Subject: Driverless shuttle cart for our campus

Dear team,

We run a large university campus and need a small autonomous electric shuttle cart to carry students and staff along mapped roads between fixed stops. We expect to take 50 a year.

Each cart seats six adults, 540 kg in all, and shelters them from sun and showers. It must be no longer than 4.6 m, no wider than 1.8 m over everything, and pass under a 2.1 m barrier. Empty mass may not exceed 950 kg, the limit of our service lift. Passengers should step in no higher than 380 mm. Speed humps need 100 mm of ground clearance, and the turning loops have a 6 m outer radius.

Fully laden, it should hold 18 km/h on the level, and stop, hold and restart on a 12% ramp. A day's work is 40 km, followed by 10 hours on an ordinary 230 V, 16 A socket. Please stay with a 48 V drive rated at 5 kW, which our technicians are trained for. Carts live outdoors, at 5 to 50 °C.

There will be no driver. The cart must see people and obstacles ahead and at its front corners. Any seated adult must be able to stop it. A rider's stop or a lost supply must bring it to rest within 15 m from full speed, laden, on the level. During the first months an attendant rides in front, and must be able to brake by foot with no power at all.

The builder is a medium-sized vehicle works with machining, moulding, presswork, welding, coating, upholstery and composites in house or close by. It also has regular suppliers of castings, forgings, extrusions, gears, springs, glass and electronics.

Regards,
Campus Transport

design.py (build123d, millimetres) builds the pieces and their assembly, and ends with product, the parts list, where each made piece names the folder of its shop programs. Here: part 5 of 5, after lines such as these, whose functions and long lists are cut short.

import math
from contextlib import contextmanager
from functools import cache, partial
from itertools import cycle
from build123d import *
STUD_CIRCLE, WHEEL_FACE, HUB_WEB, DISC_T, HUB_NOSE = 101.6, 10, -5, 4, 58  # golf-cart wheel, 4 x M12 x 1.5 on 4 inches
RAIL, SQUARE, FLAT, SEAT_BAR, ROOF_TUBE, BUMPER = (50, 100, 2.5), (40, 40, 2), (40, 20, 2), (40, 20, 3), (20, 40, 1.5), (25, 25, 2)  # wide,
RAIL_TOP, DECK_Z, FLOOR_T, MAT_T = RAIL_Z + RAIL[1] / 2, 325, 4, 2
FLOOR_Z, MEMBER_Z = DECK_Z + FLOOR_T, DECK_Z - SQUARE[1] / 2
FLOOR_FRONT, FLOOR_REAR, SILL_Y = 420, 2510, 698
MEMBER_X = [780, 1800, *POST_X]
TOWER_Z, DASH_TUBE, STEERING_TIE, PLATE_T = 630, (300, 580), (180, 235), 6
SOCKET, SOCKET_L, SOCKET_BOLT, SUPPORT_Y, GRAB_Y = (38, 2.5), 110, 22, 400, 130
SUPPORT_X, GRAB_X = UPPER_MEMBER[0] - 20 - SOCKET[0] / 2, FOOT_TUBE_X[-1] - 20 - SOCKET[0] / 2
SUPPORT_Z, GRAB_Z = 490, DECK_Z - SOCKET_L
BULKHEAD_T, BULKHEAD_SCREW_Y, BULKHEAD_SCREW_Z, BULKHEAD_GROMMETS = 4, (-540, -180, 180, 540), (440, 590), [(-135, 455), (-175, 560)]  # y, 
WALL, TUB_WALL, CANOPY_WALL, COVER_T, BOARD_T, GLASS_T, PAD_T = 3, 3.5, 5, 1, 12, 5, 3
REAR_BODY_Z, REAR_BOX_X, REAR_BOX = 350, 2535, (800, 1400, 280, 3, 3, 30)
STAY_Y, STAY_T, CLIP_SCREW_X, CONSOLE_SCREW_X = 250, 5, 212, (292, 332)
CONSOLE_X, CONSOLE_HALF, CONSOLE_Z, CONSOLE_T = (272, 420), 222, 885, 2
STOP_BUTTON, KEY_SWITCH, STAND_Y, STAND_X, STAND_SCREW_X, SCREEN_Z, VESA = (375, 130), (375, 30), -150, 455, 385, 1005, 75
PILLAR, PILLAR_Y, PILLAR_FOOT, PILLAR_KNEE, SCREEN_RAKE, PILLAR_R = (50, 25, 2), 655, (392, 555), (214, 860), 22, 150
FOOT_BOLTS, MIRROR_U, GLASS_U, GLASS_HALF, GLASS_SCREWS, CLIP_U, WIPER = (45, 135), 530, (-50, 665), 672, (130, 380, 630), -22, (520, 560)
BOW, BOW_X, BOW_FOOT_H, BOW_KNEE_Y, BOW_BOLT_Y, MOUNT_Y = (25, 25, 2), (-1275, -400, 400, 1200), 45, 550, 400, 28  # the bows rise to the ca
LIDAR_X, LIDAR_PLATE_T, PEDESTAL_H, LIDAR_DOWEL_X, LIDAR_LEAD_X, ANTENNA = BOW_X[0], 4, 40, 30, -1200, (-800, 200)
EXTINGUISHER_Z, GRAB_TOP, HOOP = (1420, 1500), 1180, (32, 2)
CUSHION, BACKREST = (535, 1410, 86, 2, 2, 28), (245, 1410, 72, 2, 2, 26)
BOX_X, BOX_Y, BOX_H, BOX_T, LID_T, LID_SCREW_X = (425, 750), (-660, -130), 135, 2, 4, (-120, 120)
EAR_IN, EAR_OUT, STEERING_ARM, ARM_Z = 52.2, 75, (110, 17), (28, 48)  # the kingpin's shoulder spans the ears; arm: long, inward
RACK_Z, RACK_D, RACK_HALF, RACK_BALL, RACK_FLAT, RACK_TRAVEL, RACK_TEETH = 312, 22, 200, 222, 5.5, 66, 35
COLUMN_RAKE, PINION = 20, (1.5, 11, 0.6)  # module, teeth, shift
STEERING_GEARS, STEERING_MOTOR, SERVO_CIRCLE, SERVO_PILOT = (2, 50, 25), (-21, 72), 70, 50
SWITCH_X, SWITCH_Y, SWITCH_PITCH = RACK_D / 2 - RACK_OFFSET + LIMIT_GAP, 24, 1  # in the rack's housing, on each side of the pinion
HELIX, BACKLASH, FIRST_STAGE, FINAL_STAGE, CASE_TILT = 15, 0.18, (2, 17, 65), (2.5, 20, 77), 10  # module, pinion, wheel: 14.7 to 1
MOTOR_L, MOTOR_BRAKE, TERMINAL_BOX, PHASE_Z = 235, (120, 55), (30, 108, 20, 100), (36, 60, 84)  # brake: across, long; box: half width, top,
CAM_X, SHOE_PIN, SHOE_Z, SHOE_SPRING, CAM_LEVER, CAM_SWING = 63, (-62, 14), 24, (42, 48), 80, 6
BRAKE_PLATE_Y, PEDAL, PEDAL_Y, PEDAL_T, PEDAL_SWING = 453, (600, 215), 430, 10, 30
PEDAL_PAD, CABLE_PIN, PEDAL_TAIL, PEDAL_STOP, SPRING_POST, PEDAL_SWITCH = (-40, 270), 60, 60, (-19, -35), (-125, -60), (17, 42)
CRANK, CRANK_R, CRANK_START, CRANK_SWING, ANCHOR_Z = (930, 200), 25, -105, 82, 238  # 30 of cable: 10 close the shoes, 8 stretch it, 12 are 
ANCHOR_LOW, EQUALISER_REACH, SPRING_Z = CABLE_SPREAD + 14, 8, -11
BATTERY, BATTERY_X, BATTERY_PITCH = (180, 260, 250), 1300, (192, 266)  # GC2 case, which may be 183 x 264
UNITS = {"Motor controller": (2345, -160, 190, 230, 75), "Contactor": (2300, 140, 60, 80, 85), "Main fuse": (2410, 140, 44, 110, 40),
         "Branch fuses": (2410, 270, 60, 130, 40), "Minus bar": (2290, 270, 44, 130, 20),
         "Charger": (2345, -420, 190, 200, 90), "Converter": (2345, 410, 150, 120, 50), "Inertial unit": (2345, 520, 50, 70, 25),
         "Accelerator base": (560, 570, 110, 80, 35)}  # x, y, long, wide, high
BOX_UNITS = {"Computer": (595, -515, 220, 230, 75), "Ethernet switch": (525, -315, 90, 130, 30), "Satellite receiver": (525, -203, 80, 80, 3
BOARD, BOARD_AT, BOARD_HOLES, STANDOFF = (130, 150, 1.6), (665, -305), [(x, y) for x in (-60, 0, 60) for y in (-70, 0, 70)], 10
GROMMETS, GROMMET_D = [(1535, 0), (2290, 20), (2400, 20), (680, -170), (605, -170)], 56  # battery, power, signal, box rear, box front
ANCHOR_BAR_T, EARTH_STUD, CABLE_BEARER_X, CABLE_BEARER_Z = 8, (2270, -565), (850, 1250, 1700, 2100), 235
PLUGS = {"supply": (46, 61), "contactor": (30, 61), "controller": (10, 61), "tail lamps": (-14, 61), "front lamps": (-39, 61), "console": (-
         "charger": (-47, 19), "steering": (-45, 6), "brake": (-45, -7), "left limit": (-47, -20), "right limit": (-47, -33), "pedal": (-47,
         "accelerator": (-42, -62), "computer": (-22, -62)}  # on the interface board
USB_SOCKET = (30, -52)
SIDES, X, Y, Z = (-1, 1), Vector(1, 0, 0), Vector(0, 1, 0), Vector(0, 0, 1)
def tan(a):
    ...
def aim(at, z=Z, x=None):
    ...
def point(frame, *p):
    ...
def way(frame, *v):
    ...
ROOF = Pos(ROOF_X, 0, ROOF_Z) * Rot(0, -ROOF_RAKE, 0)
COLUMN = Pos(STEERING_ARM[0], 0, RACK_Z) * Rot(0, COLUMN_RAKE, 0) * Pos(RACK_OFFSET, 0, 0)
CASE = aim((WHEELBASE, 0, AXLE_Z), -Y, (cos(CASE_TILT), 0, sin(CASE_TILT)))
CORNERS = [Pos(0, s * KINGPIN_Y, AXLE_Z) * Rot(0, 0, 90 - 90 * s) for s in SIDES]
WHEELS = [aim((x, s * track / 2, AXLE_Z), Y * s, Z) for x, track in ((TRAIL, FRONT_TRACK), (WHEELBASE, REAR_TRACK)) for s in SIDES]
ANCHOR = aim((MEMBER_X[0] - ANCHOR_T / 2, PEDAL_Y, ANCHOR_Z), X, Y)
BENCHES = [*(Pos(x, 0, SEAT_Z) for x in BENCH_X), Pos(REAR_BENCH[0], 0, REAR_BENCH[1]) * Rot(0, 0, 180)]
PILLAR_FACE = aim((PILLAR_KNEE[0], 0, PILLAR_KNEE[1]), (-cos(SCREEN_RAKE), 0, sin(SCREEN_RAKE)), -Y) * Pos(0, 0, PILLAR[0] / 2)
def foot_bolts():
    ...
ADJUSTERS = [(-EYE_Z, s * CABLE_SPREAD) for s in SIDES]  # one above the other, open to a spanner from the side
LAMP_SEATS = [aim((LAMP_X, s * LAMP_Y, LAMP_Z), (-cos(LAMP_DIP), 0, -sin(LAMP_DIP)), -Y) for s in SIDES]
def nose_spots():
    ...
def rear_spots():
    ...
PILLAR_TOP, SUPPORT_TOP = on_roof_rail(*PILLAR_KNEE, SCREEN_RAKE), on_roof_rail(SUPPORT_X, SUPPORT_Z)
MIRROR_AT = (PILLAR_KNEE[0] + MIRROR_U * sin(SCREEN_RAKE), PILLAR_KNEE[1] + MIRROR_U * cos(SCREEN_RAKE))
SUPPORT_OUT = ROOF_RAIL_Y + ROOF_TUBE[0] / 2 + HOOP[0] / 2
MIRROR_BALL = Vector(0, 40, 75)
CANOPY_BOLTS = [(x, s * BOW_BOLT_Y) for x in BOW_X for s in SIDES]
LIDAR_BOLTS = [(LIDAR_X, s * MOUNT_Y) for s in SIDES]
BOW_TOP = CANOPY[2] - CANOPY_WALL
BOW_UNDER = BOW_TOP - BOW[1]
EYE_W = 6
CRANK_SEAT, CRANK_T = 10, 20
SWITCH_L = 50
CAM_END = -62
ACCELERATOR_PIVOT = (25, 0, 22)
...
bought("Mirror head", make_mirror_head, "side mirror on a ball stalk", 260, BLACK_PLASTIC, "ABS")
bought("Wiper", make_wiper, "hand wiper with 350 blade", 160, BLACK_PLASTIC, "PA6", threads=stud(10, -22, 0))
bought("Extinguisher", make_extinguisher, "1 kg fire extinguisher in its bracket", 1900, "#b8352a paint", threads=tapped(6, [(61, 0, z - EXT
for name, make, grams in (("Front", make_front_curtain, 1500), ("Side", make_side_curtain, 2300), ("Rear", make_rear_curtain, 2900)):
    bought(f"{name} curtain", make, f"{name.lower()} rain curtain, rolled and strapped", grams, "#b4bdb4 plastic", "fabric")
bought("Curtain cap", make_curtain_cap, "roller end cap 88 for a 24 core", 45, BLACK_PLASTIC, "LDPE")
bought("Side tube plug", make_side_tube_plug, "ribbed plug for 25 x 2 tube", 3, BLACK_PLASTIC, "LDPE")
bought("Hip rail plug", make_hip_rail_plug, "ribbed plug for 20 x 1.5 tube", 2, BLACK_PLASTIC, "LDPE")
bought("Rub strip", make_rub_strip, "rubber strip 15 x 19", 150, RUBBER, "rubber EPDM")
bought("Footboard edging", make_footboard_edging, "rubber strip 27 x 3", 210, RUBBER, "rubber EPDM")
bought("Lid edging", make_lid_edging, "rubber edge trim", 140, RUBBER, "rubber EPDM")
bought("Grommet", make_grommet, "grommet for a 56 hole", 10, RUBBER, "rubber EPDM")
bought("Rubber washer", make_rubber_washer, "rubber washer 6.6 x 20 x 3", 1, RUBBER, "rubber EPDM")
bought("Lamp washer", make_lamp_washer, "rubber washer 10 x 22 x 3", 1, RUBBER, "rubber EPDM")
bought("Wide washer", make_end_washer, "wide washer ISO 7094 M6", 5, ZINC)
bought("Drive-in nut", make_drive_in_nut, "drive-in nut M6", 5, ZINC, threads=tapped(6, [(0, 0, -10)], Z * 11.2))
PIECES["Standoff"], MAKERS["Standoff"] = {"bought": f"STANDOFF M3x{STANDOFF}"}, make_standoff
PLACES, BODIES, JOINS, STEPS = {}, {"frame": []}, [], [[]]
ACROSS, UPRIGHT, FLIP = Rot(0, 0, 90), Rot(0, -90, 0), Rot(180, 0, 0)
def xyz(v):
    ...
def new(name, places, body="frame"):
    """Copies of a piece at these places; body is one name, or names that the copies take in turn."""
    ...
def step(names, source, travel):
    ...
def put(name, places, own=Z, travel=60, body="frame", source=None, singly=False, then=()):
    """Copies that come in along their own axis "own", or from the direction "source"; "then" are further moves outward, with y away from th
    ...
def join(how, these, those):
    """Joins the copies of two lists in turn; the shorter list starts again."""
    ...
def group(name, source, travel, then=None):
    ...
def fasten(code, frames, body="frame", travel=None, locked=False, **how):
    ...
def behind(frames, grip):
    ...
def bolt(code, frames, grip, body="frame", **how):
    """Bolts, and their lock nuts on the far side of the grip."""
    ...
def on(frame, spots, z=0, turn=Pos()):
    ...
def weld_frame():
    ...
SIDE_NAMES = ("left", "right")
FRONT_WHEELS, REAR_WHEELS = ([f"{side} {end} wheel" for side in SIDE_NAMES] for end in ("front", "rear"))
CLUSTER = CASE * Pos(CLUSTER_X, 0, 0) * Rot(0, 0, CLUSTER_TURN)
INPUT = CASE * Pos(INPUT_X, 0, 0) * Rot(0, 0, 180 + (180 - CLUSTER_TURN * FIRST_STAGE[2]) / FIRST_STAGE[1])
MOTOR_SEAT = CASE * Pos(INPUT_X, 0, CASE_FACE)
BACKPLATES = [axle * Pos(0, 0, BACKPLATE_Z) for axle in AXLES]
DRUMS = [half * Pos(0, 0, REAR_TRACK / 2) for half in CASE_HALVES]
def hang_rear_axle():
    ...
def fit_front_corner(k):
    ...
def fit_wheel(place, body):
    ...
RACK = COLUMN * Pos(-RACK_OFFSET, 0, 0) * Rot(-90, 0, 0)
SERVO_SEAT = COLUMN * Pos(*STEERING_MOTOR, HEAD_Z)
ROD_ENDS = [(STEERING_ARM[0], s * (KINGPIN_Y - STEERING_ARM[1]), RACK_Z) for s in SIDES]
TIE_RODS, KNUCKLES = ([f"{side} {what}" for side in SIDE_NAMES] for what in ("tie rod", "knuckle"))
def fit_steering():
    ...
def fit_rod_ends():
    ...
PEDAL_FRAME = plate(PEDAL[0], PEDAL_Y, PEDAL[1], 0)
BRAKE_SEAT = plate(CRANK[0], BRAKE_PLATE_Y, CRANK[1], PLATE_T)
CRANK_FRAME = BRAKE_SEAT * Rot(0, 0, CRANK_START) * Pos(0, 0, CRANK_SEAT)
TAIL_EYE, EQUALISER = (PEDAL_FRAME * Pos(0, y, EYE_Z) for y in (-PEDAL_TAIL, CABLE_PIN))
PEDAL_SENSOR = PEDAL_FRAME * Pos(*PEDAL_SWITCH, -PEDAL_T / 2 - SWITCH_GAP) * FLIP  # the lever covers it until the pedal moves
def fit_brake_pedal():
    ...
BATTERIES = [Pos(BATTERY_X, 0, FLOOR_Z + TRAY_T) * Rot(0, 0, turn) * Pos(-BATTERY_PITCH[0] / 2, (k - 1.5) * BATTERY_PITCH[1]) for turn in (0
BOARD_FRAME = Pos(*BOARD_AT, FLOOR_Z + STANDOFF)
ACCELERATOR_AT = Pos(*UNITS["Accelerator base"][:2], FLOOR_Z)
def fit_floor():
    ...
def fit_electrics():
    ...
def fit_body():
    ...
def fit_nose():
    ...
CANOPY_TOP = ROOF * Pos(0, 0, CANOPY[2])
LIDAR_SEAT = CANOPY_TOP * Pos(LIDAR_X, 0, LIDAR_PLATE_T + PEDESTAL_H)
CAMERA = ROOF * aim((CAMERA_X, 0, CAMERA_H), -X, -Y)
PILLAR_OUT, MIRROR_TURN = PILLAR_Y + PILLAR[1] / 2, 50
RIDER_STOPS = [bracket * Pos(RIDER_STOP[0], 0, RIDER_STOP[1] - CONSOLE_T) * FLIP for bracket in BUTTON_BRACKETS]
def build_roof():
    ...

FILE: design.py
def fit_canopy():
    with group("canopy", way(ROOF, 0, 0, 1), 170):
        put("Canopy", ROOF)
        antenna = on(CANOPY_TOP, [ANTENNA])
        put("Antenna", antenna, travel=25)
        fasten("ISO4035 M10", behind(antenna, CANOPY_WALL))
    put("Wide washer", on(CANOPY_TOP, CANOPY_BOLTS), travel=10)
    bolt("ISO7380 M6x45", on(CANOPY_TOP, CANOPY_BOLTS, 2), 2 + CANOPY_WALL + BOW[1], travel=150)
    put("Canopy spacer", on(ROOF, LIDAR_BOLTS, BOW_TOP), travel=15)
    put("Lidar plate", CANOPY_TOP * Pos(LIDAR_X, 0, 0))
    with group("lidar", way(ROOF, 0, 0, 1), 30):
        pedestal = put("Lidar pedestal", LIDAR_SEAT * Pos(0, 0, -PEDESTAL_H))
        join("press", fasten("ISO2338 4x12", on(LIDAR_SEAT, LIDAR_DOWELS, -7)), pedestal)
        step(new("Lidar base", LIDAR_SEAT) + new("Lidar window", LIDAR_SEAT) + new("Lidar rotor", LIDAR_SEAT, "lidar rotor"), way(ROOF, 0, 0, 1), 30)
        put("Lidar screw", LIDAR_SEAT * Pos(0, 0, -16) * FLIP)
    fasten("ISO7380 M6x45", on(ROOF, LIDAR_BOLTS, BOW_UNDER, FLIP), locked=True)


def fit_roof():
    outward = lambda x, y, z: [aim((x, s * y, z), Y * s, X * -s) for s in SIDES]
    for s, side in zip(SIDES, SIDE_NAMES):
        with group(f"{side} pillar", X, 60):
            pillar = put("Pillar", Pos(0, s * PILLAR_Y, 0))
            join("weld", put("Pillar sleeve", [aim((x, s * PILLAR_OUT, z), Y * s) for x, z in (*foot_bolts(), MIRROR_AT, PILLAR_TOP)], travel=28), pillar)
    bolt("ISO4017 M8x45", [frame for x, z in foot_bolts() for frame in outward(x, PILLAR_OUT, z)], PILLAR[1] + PLATE_T)
    put("Roof support", [aim((SUPPORT_X, 0, 0), Z, Y * s) for s in SIDES], travel=230)
    bolt("ISO4017 M8x50", [aim((SUPPORT_X + SOCKET[0] / 2, s * SUPPORT_Y, SUPPORT_Z + SOCKET_BOLT), X) for s in SIDES], SOCKET[0], then=[(0, 60, 0), (0, 0, -420)])
    put("Extinguisher", Pos(SUPPORT_X - HOOP[0] / 2 - 61, SUPPORT_OUT, EXTINGUISHER_Z[0]), -X)
    fasten("ISO7380 M6x45", [aim((SUPPORT_X + HOOP[0] / 2, SUPPORT_OUT, z), X) for z in EXTINGUISHER_Z])
    with group("roof", Z, 320):
        build_roof()
    bolt("ISO4017 M8x55", behind(outward(PILLAR_TOP[0], PILLAR_OUT, PILLAR_TOP[1]), PILLAR[1] + ROOF_TUBE[0]), PILLAR[1] + ROOF_TUBE[0])
    bolt("ISO4017 M8x65", behind(outward(SUPPORT_X, SUPPORT_OUT + HOOP[0] / 2, SUPPORT_TOP[1]), HOOP[0] + ROOF_TUBE[0]), HOOP[0] + ROOF_TUBE[0])
    fit_canopy()
    stalks = outward(MIRROR_AT[0], PILLAR_OUT, MIRROR_AT[1])
    for s, stalk in zip(SIDES, stalks):
        step(new("Mirror stalk", stalk) + new("Mirror head", Pos(point(stalk, *MIRROR_BALL)) * Rot(0, 0, s * MIRROR_TURN)), Y * s, 45)
    fasten("ISO7040 M8", behind(stalks, PILLAR[1]))
    clips, glass = [(s * STAY_Y, CLIP_U) for s in SIDES], PILLAR_FACE * Pos(0, 0, PAD_T)
    join("glue", put("Glazing strip", on(PILLAR_FACE, [(-s * PILLAR_Y, 0) for s in SIDES]), travel=20), ["Pillar-1", "Pillar-2"])
    join("glue", put("Rubber washer", on(PILLAR_FACE, clips), travel=20), ["Screen clip-2", "Screen clip-1"])
    put("Windscreen", glass, travel=30)
    fasten("TAPPING 4.8x19", on(glass, [(s * PILLAR_Y, u) for u in GLASS_SCREWS for s in SIDES], GLASS_T))
    bolt("ISO7380 M6x20", on(glass, clips, GLASS_T), GLASS_T + PAD_T + 3)
    wiper = on(glass, [(-WIPER[0], WIPER[1])], GLASS_T)
    put("Wiper", wiper, travel=25)
    fasten("ISO7040 M10", behind(wiper, GLASS_T))


def assemble():
    weld_frame()
    hang_rear_axle()
    fit_steering()
    for k in range(2):
        fit_front_corner(k)
    fit_rod_ends()
    fit_floor()
    fit_brake_pedal()
    fit_electrics()
    for k, (place, body) in enumerate(zip(WHEELS[:2] + DRUMS, FRONT_WHEELS + REAR_WHEELS)):
        fit_wheel(place, body)
        join("press", put("Hub cap", place * Pos(0, 0, WHEEL_FACE), body=body), [f"{('Front hub', 'Brake drum')[k // 2]}-{k % 2 + 1}"])
    fit_body()
    fit_nose()
    fit_roof()


# ================================================================ cables
UNDER_FLOOR, RISER_X, RED, ORANGE = 258, 245, "#b3202a plastic", "#d8641a plastic"


def cable(d, finish, *corners, ends=("frame", "frame")):
    """A cable through these corners, bent to 3.5 diameters at each."""
    p = [Vector(*corner) for corner in corners]
    runs = [(b - a).normalized() for a, b in zip(p, p[1:])]
    through = [[ends[0], xyz(p[0]), xyz(runs[0])]]
    for corner, before, after in zip(p[1:], runs, runs[1:]):
        lead = max(3.5 * d * tan(before.get_angle(after) / 2), d)
        through += [["frame", xyz(corner - before * lead), xyz(before)], ["frame", xyz(corner + after * lead), xyz(after)]]
    return {"d": d, "finish": finish, "through": through + [[ends[1], xyz(p[-1]), xyz(runs[-1])]]}


def drop(grommet, lane, top, bottom=UNDER_FLOOR):
    """Down through a grommet in one lane (x, y) of its bundle."""
    x, y = GROMMETS[grommet][0] + lane[0], GROMMETS[grommet][1] + lane[1]
    return [(x, y, top), (x, y, bottom - lane[0])]


def lead_from(x, y, z, top):
    return [(x, y, z), (x, y, top)]


def plug(name, top):
    return lead_from(*point(BOARD_FRAME, *PLUGS[name], BOARD[2]), top)


def port(name, dx, dy, top):
    """A socket in the top of a cased unit."""
    x, y, _, _, high = {**UNITS, **BOX_UNITS}[name]
    fins = 12 * (name in ("Motor controller", "Charger", "Converter", "Computer"))
    return lead_from(x + dx, y + dy, FLOOR_Z + high - fins + BOX_T * (name in BOX_UNITS), top)


def terminal(name, dx, dy, top):
    (x, y, z), up = port(name, dx, dy, top)
    return [(x, y, z + 16), up]


def through_bulkhead(grommet, lane, end=2570):
    y, z = BULKHEAD_GROMMETS[grommet][0] + lane[0], BULKHEAD_GROMMETS[grommet][1] + lane[1]
    return [(FLOOR_REAR - 35, y, z), (end, y, z)]


def branch(name, plus, top):
    """The terminal of a branch at its fuse, or on the minus bar."""
    return port("Branch fuses" if plus else "Minus bar", -12, BRANCHES[name], top)


def battery_cables():
    poles = [[point(battery, *pole, BATTERY[2] + 8) for pole in POLES] for battery in BATTERIES]
    links = [(before[1], after[0]) for before, after in zip(poles, poles[1:])]  # each plus to the next minus
    minus, plus = poles[0][0], poles[-1][1]
    return [cable(10, RUBBER, a + (b - a).normalized() * 9, b - (b - a).normalized() * 8) for a, b in links] + [
        cable(10, RED, plus + (12, 0, 14), (1515, plus.Y, plus.Z + 14), (1515, plus.Y, 480), *drop(0, (0, 8), 480), *drop(1, (0, 8), 470)[::-1], *terminal("Main fuse", 0, -25, 470)[::-1]),
        cable(10, RUBBER, minus + (6, -6, 0), minus + (50, -50, 0), (1535, minus.Y - 50, minus.Z), (1535, minus.Y - 50, 440), *drop(0, (0, -8), 440), *drop(1, (0, -8), 490)[::-1],
              *terminal("Motor controller", *CONTROLLER_STUDS[1], 490)[::-1]),
        cable(10, RED, *terminal("Main fuse", 0, 25, 495), *terminal("Contactor", 15, 0, 495)[::-1]),
        cable(10, RED, *terminal("Contactor", -15, 0, 515), *terminal("Motor controller", *CONTROLLER_STUDS[0], 515)[::-1]),
        cable(8, RED, *terminal("Main fuse", 0, -25, 425)[:1], (2445, 115, 420), (2445, 270, 420), *terminal("Branch fuses", 18, 0, 420)[:1]),
        cable(8, RUBBER, *terminal("Motor controller", *CONTROLLER_STUDS[1], 440)[:1], (2245, -220, 440), (2245, 200, 440), *terminal("Minus bar", 10, 0, 440)[::-1])]


def power_cables():
    cables = battery_cables()
    for k, (spot, along) in enumerate(zip(CONTROLLER_STUDS[2:], PHASE_Z[::-1])):
        end = point(MOTOR_SEAT, -TERMINAL_BOX[0], 92, along)
        cables.append(cable(10, ORANGE, *terminal("Motor controller", *spot, BULKHEAD_GROMMETS[0][1]), *through_bulkhead(0, (11 * (k - 1), 0)), (2800, end.Y, 410), end - way(MOTOR_SEAT, 110, 0, 0), end))
    for k, (r, along) in enumerate(((68, MOTOR_L), (30, MOTOR_L + MOTOR_BRAKE[1]))):  # encoder and brake, with slack for the axle's travel
        end, y = point(MOTOR_SEAT, 0, r, along), BULKHEAD_GROMMETS[1][0] - 6 * k
        cables.append(cable(5, RUBBER, *port("Motor controller", 85, -70 - 15 * k, 560), *through_bulkhead(1, (-6 * k, 0), 2640), (2740, y, 600), (2900, y, 600), (3000, end.Y - 25, 500),
                            end - Y * 25 + Z * 110, end - Y * 25, end))
    inlet, lamp = (point(Pos(REAR_BOX_X, 0, REAR_BODY_Z) * rear_spots()[name][0], 0, 0, z) for name, z in (("inlet", -38), ("charge", -20)))
    cables += [cable(8, RUBBER, inlet, (2265, inlet.Y, inlet.Z), *port("Charger", -85, -60, 470)[::-1]),
               cable(4, "#7fb032 plastic", inlet - Z * 6, (EARTH_STUD[0] - 30, inlet.Y, inlet.Z - 6), (*EARTH_STUD, 440), (*EARTH_STUD, DECK_Z + 16)),
               cable(3, RUBBER, lamp, (2225, lamp.Y, lamp.Z), *port("Charger", -85, -40, 440)[::-1]),
               cable(4, RED, *port("Converter", -68, 25, 545), *port("Motor controller", -85, 85, 545)[::-1])]
    for plus, finish in ((1, RED), (0, RUBBER)):  # each branch has its own return
        n = 7 * plus
        servo, brake = point(SERVO_SEAT, -58, -8, -192 + 2 * n), point(BRAKE_SEAT, -58, 4 + n, -192)
        cables += [cable(6, finish, *branch("charger", plus, 530 + n), *port("Charger", -85 + 170 * plus, 60, 530 + n)[::-1]),
                   cable(6, finish, *branch("converter", plus, 405), *port("Converter", -80 + 12 + 136 * plus, -36, 405)[::-1]),
                   cable(6, finish, *branch("steering", plus, 455 + n), *drop(1, (-14, n - 3.5), 455 + n), (2100, 60 + n, 272), (1000, 158 + n, 272), (RISER_X, 158 + n, 272), (RISER_X, 158 + n, 570 + n),
                         (50, 158 + n, 570 + n), (50, servo.Y, servo.Z + 26), servo),
                   cable(6, finish, *branch("brake", plus, 475 + n), *drop(1, (14, n - 3.5), 475 + n), (2100, 80 + n, 244), (930, 130 + n, 244), (830 + n, 130, 303), (830 + n, brake.Y, 303), (830 + n, brake.Y, brake.Z), brake)]
    return cables


def signal_cables():
    def rearward(d, finish, start, lane, end):
        return cable(d, finish, *start, *drop(3, lane, start[-1][2]), (1700, lane[1] - 150, UNDER_FLOOR + lane[0]), *drop(2, lane, end[0][2])[::-1], *end)

    def forward(d, start, lane, top, *rest):
        x, y = RISER_X - lane[0], GROMMETS[4][1] + lane[1]
        return cable(d, RUBBER, *start, *drop(4, lane, start[-1][2]), (x, y, UNDER_FLOOR - lane[0]), (x, y, top), *rest)

    def up_pillar(d, start, lane, k, *rest):
        y, back = -PILLAR_Y + 7 * (1 - k), PILLAR[0] / 2 + 4
        foot, top = (PILLAR_FOOT[0] + back * 1.16 - 6, y, PILLAR_FOOT[1] + 10), point(PILLAR_FACE, -y, 748 - 10 * k, -PILLAR[0] - 4)
        return forward(d, start, lane, 549, (RISER_X - lane[0], -430 - 8 * k, 549), (400 + 8 * k, -500, 549), (foot[0] + 22, y, foot[2] - 20), (PILLAR_KNEE[0] + 72, y, PILLAR_KNEE[1] - 65),
                       (PILLAR_KNEE[0] + 46, y, PILLAR_KNEE[1] + 3), point(PILLAR_FACE, -y, 85, -PILLAR[0] - 4), top, top + (20, 90, 45), *rest)

    def key_line(k, *end):
        return cable(4, RED, *lead_from(KEY_SWITCH[0] + 6 * k, KEY_SWITCH[1] + 5, CONSOLE_Z - 38, 815), (317, -90 + 3 * k, 815), (317, -90 + 3 * k, 740), (266, -145 + 3 * k, 740), (266, -145 + 3 * k, 262),
                     (1700, -125 + 3 * k, 262), *drop(2, (10 * k, 10), end[0][2])[::-1], *end)

    spots, rear = nose_spots(), Pos(REAR_BOX_X, 0, REAR_BODY_Z)
    studs = lambda frame: [point(frame, 0, 0, -50), point(frame, 0, 0, -20)]
    tails = [studs(rear * frame) for frame in rear_spots()["lamp"]]
    lamps, flashers = [studs(frame) for frame in LAMP_SEATS], [studs(frame) for frame in spots["indicator"]]
    scanners = [[point(frame, 0, 0, z) for z in (-45, 23)] for frame in spots["sensor"]]
    servo, brake, pedal = point(SERVO_SEAT, -58, 8, -185), point(BRAKE_SEAT, -58, -8, -175), point(PEDAL_SENSOR, 0, 0, SWITCH_L)
    to_switch = lambda s: [point(COLUMN, SWITCH_X + SWITCH_L + x, s * SWITCH_Y, 0) for x in (45, 0)]
    console = lambda y, top: [(310, -90 + y, 750), (310, -90 + y, top)]
    to_button = lambda button, y: [point(button, y, 75, -14), point(button, y, 45, -28), point(button, y, 10, -28)]
    lane = BULKHEAD_GROMMETS[1][0] + 8
    cables = [
        rearward(8, RED, port("Computer", 104, 70, 445), (0, -14), port("Converter", -68, -20, 560)[::-1]),
        rearward(6, RED, plug("supply", 420), (0, -4), port("Converter", -68, 0, 575)[::-1]),
        rearward(4, RUBBER, plug("contactor", 410), (0, 4), port("Contactor", 15, -16, 450)[::-1]),
        rearward(6, RUBBER, plug("controller", 400), (0, 12), port("Motor controller", 60, 85, 440)[::-1]),
        rearward(4, RUBBER, plug("charger", 415), (10, -10), port("Charger", 85, 30, 550)[::-1]),
        rearward(4, RUBBER, port("Computer", 104, 50, 435), (10, 0), port("Inertial unit", 0, 0, 590)[::-1]),
        rearward(5, RUBBER, plug("tail lamps", 390), (-10, 0), [(2420, -100, 560), *through_bulkhead(1, (8, 0), 2640), (2740, lane, 600), (3150, lane, 600), (3150, tails[0][0].Y, 560), *tails[0]]),
        cable(5, RUBBER, *tails[0][::-1], tails[0][0] + (-40, 90, 70), tails[1][0] + (-40, -90, 70), *tails[1]),
        cable(4, RUBBER, *plug("computer", 430), *port("Computer", 104, 90, 430)[::-1]),
        cable(4, RUBBER, *lead_from(*point(BOARD_FRAME, *USB_SOCKET, BOARD[2]), 440), *port("Computer", 104, 30, 440)[::-1]),
        cable(5, RUBBER, *port("Ethernet switch", 0, -35, 440), *port("Computer", -104, 90, 440)[::-1]),
        cable(4, RUBBER, *port("Satellite receiver", -20, 0, 450), *port("Computer", -104, 70, 450)[::-1]),
        cable(5, RUBBER, *plug("brake", 375), *drop(3, (-10, 10), 375), (815, 100, 268), (815, 150, 303), (815, brake.Y, 303), (815, brake.Y, brake.Z), brake),
        cable(4, RUBBER, *plug("accelerator", 425), *drop(3, (-10, -10), 425), (700, 120, 268), (700, 160, 303), (700, PEDAL_Y + 16, 303), (619, PEDAL_Y + 16, 303), (619, PEDAL_Y + 16, 350), (619, 549, 350), (598, 549, 350)),
        cable(4, RUBBER, *plug("pedal", 365), *drop(3, (10, 10), 365), (712, 120, 262), (712, 160, 303), (712, pedal.Y + 30, 303), pedal + Y * 30, pedal),
        forward(5, plug("steering", 380), (14, 7), 590, (50, -163, 590), (50, servo.Y, servo.Z + 26), servo),
        forward(4, plug("left limit", 385), (14, -7), 280, (211, -160, 280), *to_switch(-1)),
        forward(4, plug("right limit", 395), (14, 0), 305, (213, -150, 305), (213, -40, 305), *to_switch(1)),
        forward(5, plug("console", 370), (-14, 0), 750, *console(5, 822), *lead_from(*STOP_BUTTON, CONSOLE_Z - 38, 822)[::-1]),
        cable(4, RUBBER, *lead_from(STOP_BUTTON[0], STOP_BUTTON[1] - 6, CONSOLE_Z - 38, 828), *lead_from(*KEY_SWITCH, CONSOLE_Z - 38, 828)[::-1]),
        key_line(-1, *branch("key", True, 580)[::-1]),
        key_line(1, *port("Converter", -68, 25, 545)[::-1]),
        forward(6, port("Computer", -104, 50, 455), (-14, -8), 750, *console(-4, 840), *lead_from(STAND_X + 18, STAND_Y, SCREEN_Z - 131, 840)[::-1]),
        up_pillar(4, plug("riders", 405), (-6, 7), -0.8, point(ROOF, LIDAR_X, -440, 80), point(ROOF, -1000, -300, 140), *to_button(RIDER_STOPS[0], -4)),
        *(cable(4, RUBBER, *to_button(a, 4)[::-1], point(b, -200, 75, -14), *to_button(b, -4)[1:]) for a, b in zip(RIDER_STOPS, RIDER_STOPS[1:])),
        up_pillar(6, port("Ethernet switch", 20, 30, 430), (-6, -14), 0, point(ROOF, LIDAR_LEAD_X - 30, -400, 90), point(ROOF, LIDAR_LEAD_X, 0, 90), point(LIDAR_SEAT, LIDAR_LEAD_X - LIDAR_X, 0, 10), point(LIDAR_SEAT, 51.5, 0, 10)),
        up_pillar(4, port("Satellite receiver", 20, 0, 415), (-6, -7), 1, point(ROOF, LIDAR_X, -420, 100), point(ROOF, *ANTENNA, 100), point(CANOPY_TOP, *ANTENNA, -20)),
        up_pillar(4, port("Computer", -104, 30, 447), (-6, 0), 2, point(CAMERA, 140, 0, -40), point(CAMERA, 70, 0, -40), point(CAMERA, 70, 0, 0))]
    for k, s in enumerate(SIDES):
        cables += [forward(4, plug("front lamps", 362 + 6 * k), (6, 7 * k - 14), 575 + 6 * k, (-60, -184 + 7 * k, 575 + 6 * k), lamps[k][0] + (-5, -s * 22, -30), *lamps[k]),
                   cable(4, RUBBER, *lamps[k][::-1], lamps[k][0] + (40, s * 60, 0), *flashers[k]),
                   forward(4, port("Ethernet switch", -20 + 15 * k, 30, 405), (6, 7 * k), 544 + 6 * k, (-70, -170 + 7 * k, 544 + 6 * k), (-70, s * 420, 544 + 6 * k), *scanners[k])]
    return cables


def brake_cables():
    cables = [cable(4, "steel", point(CRANK_FRAME, CRANK_R, 0, CRANK_T + EYE_W / 2), TAIL_EYE.position, ends=("brake crank", "pedal"))]
    for s, side, back, spot in zip(SIDES, SIDE_NAMES, BACKPLATES, ADJUSTERS):
        (_, y, z), lever = point(ANCHOR, *spot, 0), point(back, CAM_X + CAM_LEVER, 0, CAM_END + 3)
        crossing = [(1860, y, z), (1960, 330, 303), (1990, -330, 303), (2120, -470, UNDER_FLOOR)] if s < 0 else [(1200, y, z), (2120, 470, UNDER_FLOOR)]
        cables.append(cable(5, RUBBER, point(EQUALISER, EQUALISER_REACH + 9, spot[1], 0), (MEMBER_X[0] - 30, y, z), *crossing, (2560, s * 470, UNDER_FLOOR), lever - X * 170, lever - X * 9,
                            ends=("equaliser", f"{side} brake cam")))
    return cables

def copies(name):
    piece = MAKERS[name]()
    return [place * piece for place in PLACES[name]]


if __name__ == "__main__":
    assemble()
    assembly = Compound(children=[
        *copies("Main rail"),  # Main rail
        *copies("Kick tube"),  # Kick tube
        *copies("Rear rail"),  # Rear rail
        *copies("Steering tie"),  # Steering tie
        *copies("Front member"),  # Front member
        *copies("Cross member"),  # Cross member
        *copies("Bulkhead member"),  # Bulkhead member
        *copies("Sill tube"),  # Sill tube
        *copies("Rear member"),  # Rear member
        *copies("Seat post"),  # Seat post
        *copies("Bulkhead post"),  # Bulkhead post
        *copies("Rear post"),  # Rear post
        *copies("Post cap"),  # Post cap
        *copies("Buffer post"),  # Buffer post
        *copies("Drop post"),  # Drop post
        *copies("Footboard arm"),  # Footboard arm
        *copies("Footboard tube"),  # Footboard tube
        *copies("Rear bumper"),  # Rear bumper
        *copies("Tail tab"),  # Tail tab
        *copies("Socket"),  # Socket
        *copies("Shackle tube"),  # Shackle tube
        *copies("Spring hanger"),  # Spring hanger
        *copies("Damper lug"),  # Damper lug
        *copies("Brake plate"),  # Brake plate
        *copies("Pedal cheek"),  # Pedal cheek
        *copies("Cable anchor"),  # Cable anchor
        *copies("Battery anchor"),  # Battery anchor
        *copies("Cable bearer"),  # Cable bearer
        *copies("Pivot hanger"),  # Pivot hanger
        *copies("Pivot tube"),  # Pivot tube
        *copies("Tower post"),  # Tower post
        *copies("Tower beam"),  # Tower beam
        *copies("Dash post"),  # Dash post
        *copies("Dash tube"),  # Dash tube
        *copies("Pillar plate"),  # Pillar plate
        *copies("Scuttle stay"),  # Scuttle stay
        *copies("Steering channel"),  # Steering channel
        *copies("Nose arm"),  # Nose arm
        *copies("Fascia"),  # Fascia
        *copies("Chin tab"),  # Chin tab
        *copies("Pivot bush"),  # Pivot bush
        *copies("Axle buffer"),  # Axle buffer
        *copies("Motor side case"),  # Motor side case
        *copies("Dowel 6x24"),  # Dowel 6x24
        *copies("Differential carrier"),  # Differential carrier
        *copies("Side gear"),  # Side gear
        *copies("Bevel pinion"),  # Bevel pinion
        *copies("Ring gear"),  # Ring gear
        *copies("Cap screw M8x20, thread lock"),  # Cap screw M8x20, thread lock
        *copies("Inner ring 6008"),  # Inner ring 6008
        *copies("Outer ring 6008"),  # Outer ring 6008
        *copies("Cluster shaft"),  # Cluster shaft
        *copies("Wheel key"),  # Wheel key
        *copies("Cluster wheel"),  # Cluster wheel
        *copies("Inner ring 6205"),  # Inner ring 6205
        *copies("Outer ring 6205"),  # Outer ring 6205
        *copies("Input shaft"),  # Input shaft
        *copies("Plain side case"),  # Plain side case
        *copies("Cap screw M8x25, thread lock"),  # Cap screw M8x25, thread lock
        *copies("Breather"),  # Breather
        *copies("Oil plug"),  # Oil plug
        *copies("Shaft seal"),  # Shaft seal
        *copies("Axle tube"),  # Axle tube
        *copies("Axle flange"),  # Axle flange
        *copies("Bearing housing"),  # Bearing housing
        *copies("Spring saddle"),  # Spring saddle
        *copies("Axle lug"),  # Axle lug
        *copies("Cap screw M10x30, thread lock"),  # Cap screw M10x30, thread lock
        *copies("Half shaft"),  # Half shaft
        *copies("Inner ring 6206"),  # Inner ring 6206
        *copies("Outer ring 6206"),  # Outer ring 6206
        *copies("Snap ring"),  # Snap ring
        *copies("Left backplate"),  # Left backplate
        *copies("Brake cam"),  # Brake cam
        *copies("Brake shoe"),  # Brake shoe
        *copies("Shoe spring"),  # Shoe spring
        *copies("Cap screw M8x12, thread lock"),  # Cap screw M8x12, thread lock
        *copies("Drum spacer"),  # Drum spacer
        *copies("Brake drum"),  # Brake drum
        *copies("Washer M20"),  # Washer M20
        *copies("Lock nut M20"),  # Lock nut M20
        *copies("Leaf pack"),  # Leaf pack
        *copies("U bolt"),  # U bolt
        *copies("Spring plate"),  # Spring plate
        *copies("Lock nut M10"),  # Lock nut M10
        *copies("Right backplate"),  # Right backplate
        *copies("Traction motor"),  # Traction motor
        *copies("Motor brake"),  # Motor brake
        *copies("Traction rotor"),  # Traction rotor
        *copies("Hex bolt M12x90"),  # Hex bolt M12x90
        *copies("Lock nut M12"),  # Lock nut M12
        *copies("Shackle"),  # Shackle
        *copies("Rear damper"),  # Rear damper
        *copies("Hex bolt M10x55"),  # Hex bolt M10x55
        *copies("Rack housing"),  # Rack housing
        *copies("Rack bush"),  # Rack bush
        *copies("Rack"),  # Rack
        *copies("Steering pinion"),  # Steering pinion
        *copies("Inner ring 6301"),  # Inner ring 6301
        *copies("Outer ring 6301"),  # Outer ring 6301
        *copies("Bearing cover"),  # Bearing cover
        *copies("Cap screw M5x12, thread lock"),  # Cap screw M5x12, thread lock
        *copies("Rack boot"),  # Rack boot
        *copies("Boot clip"),  # Boot clip
        *copies("Limit switch"),  # Limit switch
        *copies("Switch nut"),  # Switch nut
        *copies("Cap screw M8x80"),  # Cap screw M8x80
        *copies("Lock nut M8"),  # Lock nut M8
        *copies("Universal joint"),  # Universal joint
        *copies("Spring pin"),  # Spring pin
        *copies("Steering column"),  # Steering column
        *copies("Inner ring 6002"),  # Inner ring 6002
        *copies("Outer ring 6002"),  # Outer ring 6002
        *copies("Column head"),  # Column head
        *copies("Steering servo"),  # Steering servo
        *copies("Steering servo shaft"),  # Steering servo shaft
        *copies("Cap screw M5x30, thread lock"),  # Cap screw M5x30, thread lock
        *copies("Column block"),  # Column block
        *copies("Column gear"),  # Column gear
        *copies("Motor gear"),  # Motor gear
        *copies("Wide washer"),  # Wide washer
        *copies("Button screw M6x16, thread lock"),  # Button screw M6x16, thread lock
        *copies("Rack joint"),  # Rack joint
        *copies("Tie rod"),  # Tie rod
        *copies("Thin nut M12"),  # Thin nut M12
        *copies("Rod end"),  # Rod end
        *copies("Rod end ball"),  # Rod end ball
        *copies("Pivot spacer"),  # Pivot spacer
        *copies("Lower arm"),  # Lower arm
        *copies("Arm side"),  # Arm side
        *copies("Hex bolt M12x220"),  # Hex bolt M12x220
        *copies("Strut"),  # Strut
        *copies("Strut coil"),  # Strut coil
        *copies("Strut buffer"),  # Strut buffer
        *copies("Kingpin carrier"),  # Kingpin carrier
        *copies("Knuckle"),  # Knuckle
        *copies("Spindle"),  # Spindle
        *copies("Steering arm"),  # Steering arm
        *copies("Flanged bush"),  # Flanged bush
        *copies("Grease nipple"),  # Grease nipple
        *copies("Kingpin"),  # Kingpin
        *copies("Washer M12"),  # Washer M12
        *copies("Hex bolt M12x55"),  # Hex bolt M12x55
        *copies("Front hub"),  # Front hub
        *copies("Inner ring 32005"),  # Inner ring 32005
        *copies("Outer ring 32005"),  # Outer ring 32005
        *copies("Hub seal"),  # Hub seal
        *copies("Washer M16"),  # Washer M16
        *copies("Castle nut"),  # Castle nut
        *copies("Split pin"),  # Split pin
        *copies("Rod spacer"),  # Rod spacer
        *copies("Floor"),  # Floor
        *copies("Sill trim"),  # Sill trim
        *copies("Tapping screw 4.8x16"),  # Tapping screw 4.8x16
        *copies("Grommet"),  # Grommet
        *copies("Front mat"),  # Front mat
        *copies("Rear mat"),  # Rear mat
        *copies("Rub strip"),  # Rub strip
        *copies("Footboard"),  # Footboard
        *copies("Footboard edging"),  # Footboard edging
        *copies("Bulkhead"),  # Bulkhead
        *copies("Firewall"),  # Firewall
        *copies("Wheel arch"),  # Wheel arch
        *copies("Brake pedal"),  # Brake pedal
        *copies("Pedal hub"),  # Pedal hub
        *copies("Cable pin"),  # Cable pin
        *copies("Pedal pad"),  # Pedal pad
        *copies("Pedal rubber"),  # Pedal rubber
        *copies("Cable eye"),  # Cable eye
        *copies("Equaliser"),  # Equaliser
        *copies("Keeper pin"),  # Keeper pin
        *copies("Pedal pin"),  # Pedal pin
        *copies("Hex bolt M8x55, thread lock"),  # Hex bolt M8x55, thread lock
        *copies("Pedal spring"),  # Pedal spring
        *copies("Cable adjuster"),  # Cable adjuster
        *copies("Thin nut M10"),  # Thin nut M10
        *copies("Pedal switch"),  # Pedal switch
        *copies("Brake servo"),  # Brake servo
        *copies("Brake servo shaft"),  # Brake servo shaft
        *copies("Button screw M5x16, thread lock"),  # Button screw M5x16, thread lock
        *copies("Brake crank"),  # Brake crank
        *copies("Set screw M5x8, thread lock"),  # Set screw M5x8, thread lock
        *copies("Crank pin"),  # Crank pin
        *copies("Motor controller"),  # Motor controller
        *copies("Contactor"),  # Contactor
        *copies("Main fuse"),  # Main fuse
        *copies("Branch fuses"),  # Branch fuses
        *copies("Minus bar"),  # Minus bar
        *copies("Charger"),  # Charger
        *copies("Converter"),  # Converter
        *copies("Inertial unit"),  # Inertial unit
        *copies("Accelerator base"),  # Accelerator base
        *copies("Accelerator pedal"),  # Accelerator pedal
        *copies("Battery tray"),  # Battery tray
        *copies("Battery"),  # Battery
        *copies("Battery clamp"),  # Battery clamp
        *copies("Threaded rod M8x310"),  # Threaded rod M8x310
        *copies("Washer M8"),  # Washer M8
        *copies("Terminal nut"),  # Terminal nut
        *copies("Pack fuse"),  # Pack fuse
        *copies("Hex bolt M6x16"),  # Hex bolt M6x16
        *copies("Lock nut M6"),  # Lock nut M6
        *copies("Computer box"),  # Computer box
        *copies("Box end"),  # Box end
        *copies("Standoff"),  # Standoff
        *copies("Interface board"),  # Interface board
        *copies("Pan screw M3x6"),  # Pan screw M3x6
        *copies("Computer"),  # Computer
        *copies("Ethernet switch"),  # Ethernet switch
        *copies("Satellite receiver"),  # Satellite receiver
        *copies("Box lid"),  # Box lid
        *copies("Lid edging"),  # Lid edging
        *copies("Tyre"),  # Tyre
        *copies("Rim"),  # Rim
        *copies("Wheel bolt"),  # Wheel bolt
        *copies("Hub cap"),  # Hub cap
        *copies("Seat box"),  # Seat box
        *copies("Rubber washer"),  # Rubber washer
        *copies("Rear body"),  # Rear body
        *copies("Tail lamp"),  # Tail lamp
        *copies("Lamp washer"),  # Lamp washer
        *copies("Charge lamp"),  # Charge lamp
        *copies("Charging inlet"),  # Charging inlet
        *copies("Panel nut"),  # Panel nut
        *copies("Button screw M6x25"),  # Button screw M6x25
        *copies("Bearer"),  # Bearer
        *copies("Bearer sleeve"),  # Bearer sleeve
        *copies("Cap screw M8x50, thread lock"),  # Cap screw M8x50, thread lock
        *copies("Seat bar"),  # Seat bar
        *copies("Bar sleeve"),  # Bar sleeve
        *copies("Cushion tab"),  # Cushion tab
        *copies("Side tube"),  # Side tube
        *copies("Back bar"),  # Back bar
        *copies("Hip rail"),  # Hip rail
        *copies("Side tube plug"),  # Side tube plug
        *copies("Hip rail plug"),  # Hip rail plug
        *copies("Back board"),  # Back board
        *copies("Drive-in nut"),  # Drive-in nut
        *copies("Back foam"),  # Back foam
        *copies("Back cover"),  # Back cover
        *copies("Button screw M6x12"),  # Button screw M6x12
        *copies("Cap screw M8x35, thread lock"),  # Cap screw M8x35, thread lock
        *copies("Seat board"),  # Seat board
        *copies("Seat foam"),  # Seat foam
        *copies("Seat cover"),  # Seat cover
        *copies("Cushion angle"),  # Cushion angle
        *copies("Rear seat bar"),  # Rear seat bar
        *copies("Short sleeve"),  # Short sleeve
        *copies("Rear side tube"),  # Rear side tube
        *copies("Rear hip rail"),  # Rear hip rail
        *copies("Cap screw M8x70, thread lock"),  # Cap screw M8x70, thread lock
        *copies("Cap screw M8x70"),  # Cap screw M8x70
        *copies("Grab bar"),  # Grab bar
        *copies("Hex bolt M8x50"),  # Hex bolt M8x50
        *copies("Number plate"),  # Number plate
        *copies("Dash"),  # Dash
        *copies("Nose"),  # Nose
        *copies("Headlamp"),  # Headlamp
        *copies("Headlamp lens"),  # Headlamp lens
        *copies("Indicator"),  # Indicator
        *copies("Sensor bracket"),  # Sensor bracket
        *copies("Button screw M6x20"),  # Button screw M6x20
        *copies("Corner sensor"),  # Corner sensor
        *copies("Sensor turret"),  # Sensor turret
        *copies("Button screw M6x16"),  # Button screw M6x16
        *copies("Screen clip"),  # Screen clip
        *copies("Console"),  # Console
        *copies("Stop button"),  # Stop button
        *copies("Key switch"),  # Key switch
        *copies("Screen stand"),  # Screen stand
        *copies("Screen"),  # Screen
        *copies("Cap screw M5x12"),  # Cap screw M5x12
        *copies("Pillar"),  # Pillar
        *copies("Pillar sleeve"),  # Pillar sleeve
        *copies("Hex bolt M8x45"),  # Hex bolt M8x45
        *copies("Roof support"),  # Roof support
        *copies("Extinguisher"),  # Extinguisher
        *copies("Button screw M6x45"),  # Button screw M6x45
        *copies("Roof rail"),  # Roof rail
        *copies("Roof tie"),  # Roof tie
        *copies("Roof bow"),  # Roof bow
        *copies("Front curtain"),  # Front curtain
        *copies("Curtain cap"),  # Curtain cap
        *copies("Side curtain"),  # Side curtain
        *copies("Rear curtain"),  # Rear curtain
        *copies("Button screw M6x55"),  # Button screw M6x55
        *copies("Camera bracket"),  # Camera bracket
        *copies("Stereo camera"),  # Stereo camera
        *copies("Button bracket"),  # Button bracket
        *copies("Hex bolt M8x55"),  # Hex bolt M8x55
        *copies("Hex bolt M8x65"),  # Hex bolt M8x65
        *copies("Canopy"),  # Canopy
        *copies("Antenna"),  # Antenna
        *copies("Canopy spacer"),  # Canopy spacer
        *copies("Lidar plate"),  # Lidar plate
        *copies("Lidar pedestal"),  # Lidar pedestal
        *copies("Dowel 4x12"),  # Dowel 4x12
        *copies("Lidar base"),  # Lidar base
        *copies("Lidar window"),  # Lidar window
        *copies("Lidar rotor"),  # Lidar rotor
        *copies("Lidar screw"),  # Lidar screw
        *copies("Button screw M6x45, thread lock"),  # Button screw M6x45, thread lock
        *copies("Mirror stalk"),  # Mirror stalk
        *copies("Mirror head"),  # Mirror head
        *copies("Glazing strip"),  # Glazing strip
        *copies("Windscreen"),  # Windscreen
        *copies("Tapping screw 4.8x19"),  # Tapping screw 4.8x19
        *copies("Wiper"),  # Wiper
    ])

    def hinge(name, frame, parent="frame", axis=Z, **facts):
        return {"name": name, "type": "hinge", "on": parent, "moves": name, "at": xyz(frame.position), "axis": xyz(way(frame, *axis)), **facts}

    RACK_RATE = math.radians(PINION[0] * PINION[1] / 2)  # mm of rack a degree of column
    STEERING_LOCK = round(RACK_TRAVEL / RACK_RATE)
    joints = [hinge("column", COLUMN, range=[-STEERING_LOCK, STEERING_LOCK]), hinge("steering servo", SERVO_SEAT),
              {"name": "rack", "type": "slide", "on": "frame", "moves": "rack", "at": xyz(RACK.position), "axis": xyz(Y), "range": [-RACK_TRAVEL - 1, RACK_TRAVEL + 1]},
              hinge("differential", CASE), hinge("cluster", CLUSTER), hinge("motor rotor", INPUT), hinge("lidar rotor", LIDAR_SEAT * Pos(0, 0, 38)),
              hinge("brake crank", CRANK_FRAME, range=[0, CRANK_SWING]), hinge("pedal", PEDAL_FRAME, range=[0, PEDAL_SWING]),
              hinge("equaliser", EQUALISER, "pedal", range=[-PEDAL_SWING - 5, 5], holds_by="load"),
              hinge("accelerator", ACCELERATOR_AT * Pos(*ACCELERATOR_PIVOT), axis=-Y, range=[0, 18], holds_by=["Accelerator pedal-1", "Accelerator base-1"])]  # by its own return spring
    couples = [{"follows": "steering servo", "drive": "column", "ratio": -STEERING_GEARS[1] / STEERING_GEARS[2], "between": ["Motor gear-1", "Column gear-1"]},
               {"follows": "rack", "drive": "column", "ratio": -RACK_RATE, "between": ["Rack-1", "Steering pinion-1"]},
               # straight ahead; in a bend the bevel pinions turn on their pin and the wheels part speed
               *({"follows": wheel, "drive": "differential", "ratio": 1, "between": [f"Side gear-{k + 1}", "Differential carrier-1"], "unit": True} for k, wheel in enumerate(REAR_WHEELS)),
               {"follows": "cluster", "drive": "differential", "ratio": -FINAL_STAGE[2] / FINAL_STAGE[1], "between": ["Cluster shaft-1", "Ring gear-1"]},
               {"follows": "motor rotor", "drive": "cluster", "ratio": -FIRST_STAGE[2] / FIRST_STAGE[1], "between": ["Input shaft-1", "Cluster wheel-1"]},
               # the mean ratio; a foot can run ahead of the cable
               {"follows": "pedal", "drive": "brake crank", "ratio": PEDAL_SWING / CRANK_SWING, "cable": True}]
    loops, followers = [], []
    springs = [{"copy": "Pedal spring-1", "from": ["frame", xyz(point(PEDAL_FRAME, *SPRING_POST, SPRING_Z))], "to": ["pedal", xyz(point(PEDAL_FRAME, 0, -PEDAL_TAIL, SPRING_Z))]}]
    for k, (s, side, back) in enumerate(zip(SIDES, SIDE_NAMES, BACKPLATES)):
        cam, shoes = f"{side} brake cam", [f"{side} {shoe} shoe" for shoe in ("first", "second")]
        # the rack's stops end the lock before the knuckle's own range does
        joints += [hinge(KNUCKLES[k], CORNERS[k], range=[-45, 45]), hinge(FRONT_WHEELS[k], WHEELS[k], KNUCKLES[k], Z * -s), hinge(REAR_WHEELS[k], WHEELS[2 + k], axis=Z * -s),
                   {"name": TIE_RODS[k], "type": "ball", "on": "rack", "moves": TIE_RODS[k], "at": [STEERING_ARM[0], s * RACK_BALL, RACK_Z], "axis": xyz(Y * s), "range": [-15, 15]},
                   hinge(cam, back * Pos(CAM_X, 0, 0), axis=Z * -s, range=[0, CAM_SWING])]
        loops.append({"between": [TIE_RODS[k], KNUCKLES[k]], "type": "ball", "at": xyz(ROD_ENDS[k]), "axis": xyz(Z)})
        # the cam stops when the shoes meet the drum; the servo pulls to a torque, and the rest of its stroke is cable stretch and reserve
        couples.append({"follows": cam, "drive": "pedal", "ratio": CAM_SWING / PEDAL_SWING, "cable": True})
        for n, (j, shoe) in enumerate(zip((1, -1), shoes)):
            joints.append(hinge(shoe, back * Pos(SHOE_PIN[0], j * SHOE_PIN[1], SHOE_Z), axis=Z * j, range=[-0.1, 0.6]))
            followers.append({"joint": shoe, "between": [f"Brake shoe-{2 * k + n + 1}", f"Brake cam-{k + 1}"], "toward": -1})
        hooks = [[shoe, xyz(point(back, SHOE_SPRING[0], j * SHOE_SPRING[1], SHOE_Z + 8))] for j, shoe in zip((1, -1), shoes)]
        springs.append({"copy": f"Shoe spring-{k + 1}", "from": hooks[0], "to": hooks[1]})

    product = {
        "name": "Driverless campus shuttle", "yearly": 50, "pieces": PIECES, "bodies": BODIES, "joins": JOINS,
        "joints": joints, "loops": loops, "couples": couples, "followers": followers, "springs": springs,
        "stops": [{"joint": "pedal", "at": 0, "between": ["Brake pedal-1", "Hex bolt M8x55, thread lock-1"]}],
        "bends": [[f"Rack boot-{k}", f"{other}-{k}"] for k in (1, 2) for other in ("Rack joint", "Tie rod")],  # each bellows stretches with its tie rod
        "rolls": {"along": [-1, 0, 0], "wheels": [[wheel, f"Tyre-{k + 1}"] for k, wheel in enumerate(FRONT_WHEELS + REAR_WHEELS)], "driven_by": REAR_WHEELS[0]},
        "drives": [{"joint": "differential", "by": ["Traction motor-1", "Traction rotor-1"], "rated": 220, "peak": 930, "speed": 1470, "brake": True},
                   {"joint": "column", "by": ["Steering servo-1", "Steering servo shaft-1"], "rated": 30, "peak": 60, "speed": 966, "brake": True},
                   {"joint": "brake crank", "by": ["Brake servo-1", "Brake servo shaft-1"], "rated": 42, "peak": 84, "speed": 675, "brake": True},
                   {"joint": "lidar rotor", "by": ["Lidar base-1", "Lidar rotor-1"], "rated": 0.02, "peak": 0.05, "speed": 7200}],
        "tools": [{"on": f"Seat board-{k + 1}", "at": xyz(point(bench, CUSHION[0] / 2, 0, FLAT[1] + CUSHION[2])), "payload_kg": 180} for k, bench in enumerate(BENCHES)],
        "carries": [{"on": [f"Seat board-{k}"], "newtons": 1770} for k in (1, 2, 3)],
        # Rails: 48 V, 350 A peak from eight batteries in series through the pack fuse (400 A), the main fuse (250 A, slow) and the contactor to the traction controller (35 mm2).
        #   The branch fuses hang ahead of the main fuse, so a traction fault leaves them live: steering servo 30 A, brake servo 30 A, charger 40 A, converter 20 A (6 mm2 each), key line 5 A.
        #   Each returns by its own black lead to the minus bar, and from there by the controller's B- stud to the pack; the frame carries no current.
        #   12 V from the converter through its 20 A fuse to the computer and its 7.5 A fuse to the interface board; 5 V from the board's controller to the accelerator.
        #   230 V, 6 A from the inlet to the charger, with the inlet's earth on a stud in the floor.
        # The key line enables the converter and feeds the traction controller's key input, which precharges its capacitors; only then does the board close the contactor,
        #   and it reads the auxiliary contact to find a welded one.
        # Traction motor: three phases, Hall encoder and brake coil go to the traction controller. Springs apply that brake (515 N m at the axle) whenever the stop loop or any supply fails.
        # Both servos carry their own drivers, absolute encoders and holding brakes. They and the traction controller share a CAN bus with the computer: commands out; angle, speed, torque and alarms back.
        # Stop loop, in series with the contactor's coil: key, console button, three roof buttons, the charger's interlock and the board's watchdog relay.
        #   When it opens, traction is cut, the motor brake falls in, the brake servo pulls the drums on, and the steering holds its angle.
        # Pedal switch: blocks the controller's drive and lights the stop lamps. Limit switches and accelerator: board inputs, read over USB. Lamps: the board's MOSFETs.
        # Lidar and corner scanners: Ethernet switch, with 12 V in the same cable. Camera, screen, inertial unit and satellite receiver: computer. No fan.
        # A line is one cable with all its cores; its plugs, lugs and ties are left out
        "cables": power_cables() + signal_cables() + brake_cables(),
        "order": STEPS[0],  # each welded group is coated before anything is fitted to it; oil, grease and the harness go in as their parts do
        "show": [{"move": {"lidar rotor": 360, "column": 0}, "seconds": 0.6, "steady": True},
                 {"move": {"differential": 375, "lidar rotor": 1440}, "seconds": 1.8},
                 {"move": {"brake crank": CRANK_SWING, "equaliser": -PEDAL_SWING, "lidar rotor": 1800}, "seconds": 0.6},
                 {"move": {"column": 420, "brake crank": 0, "equaliser": 0, "lidar rotor": 2340}, "seconds": 0.9},
                 {"move": {"column": -420, "lidar rotor": 3060}, "seconds": 1.3},
                 {"move": {"column": 0, "differential": 550, "lidar rotor": 3600}, "seconds": 1}],
        "spec": {"grams": 760000,  # an estimate: a six-seat cart with lead batteries, and 40 kg of driverless equipment
                 "volts": 48, "watts": 5000, "use": "vehicle, outdoor", "celsius": [5, 50]},
        "tolerances": {"together": [["Motor side case", "Plain side case"]]},
    }
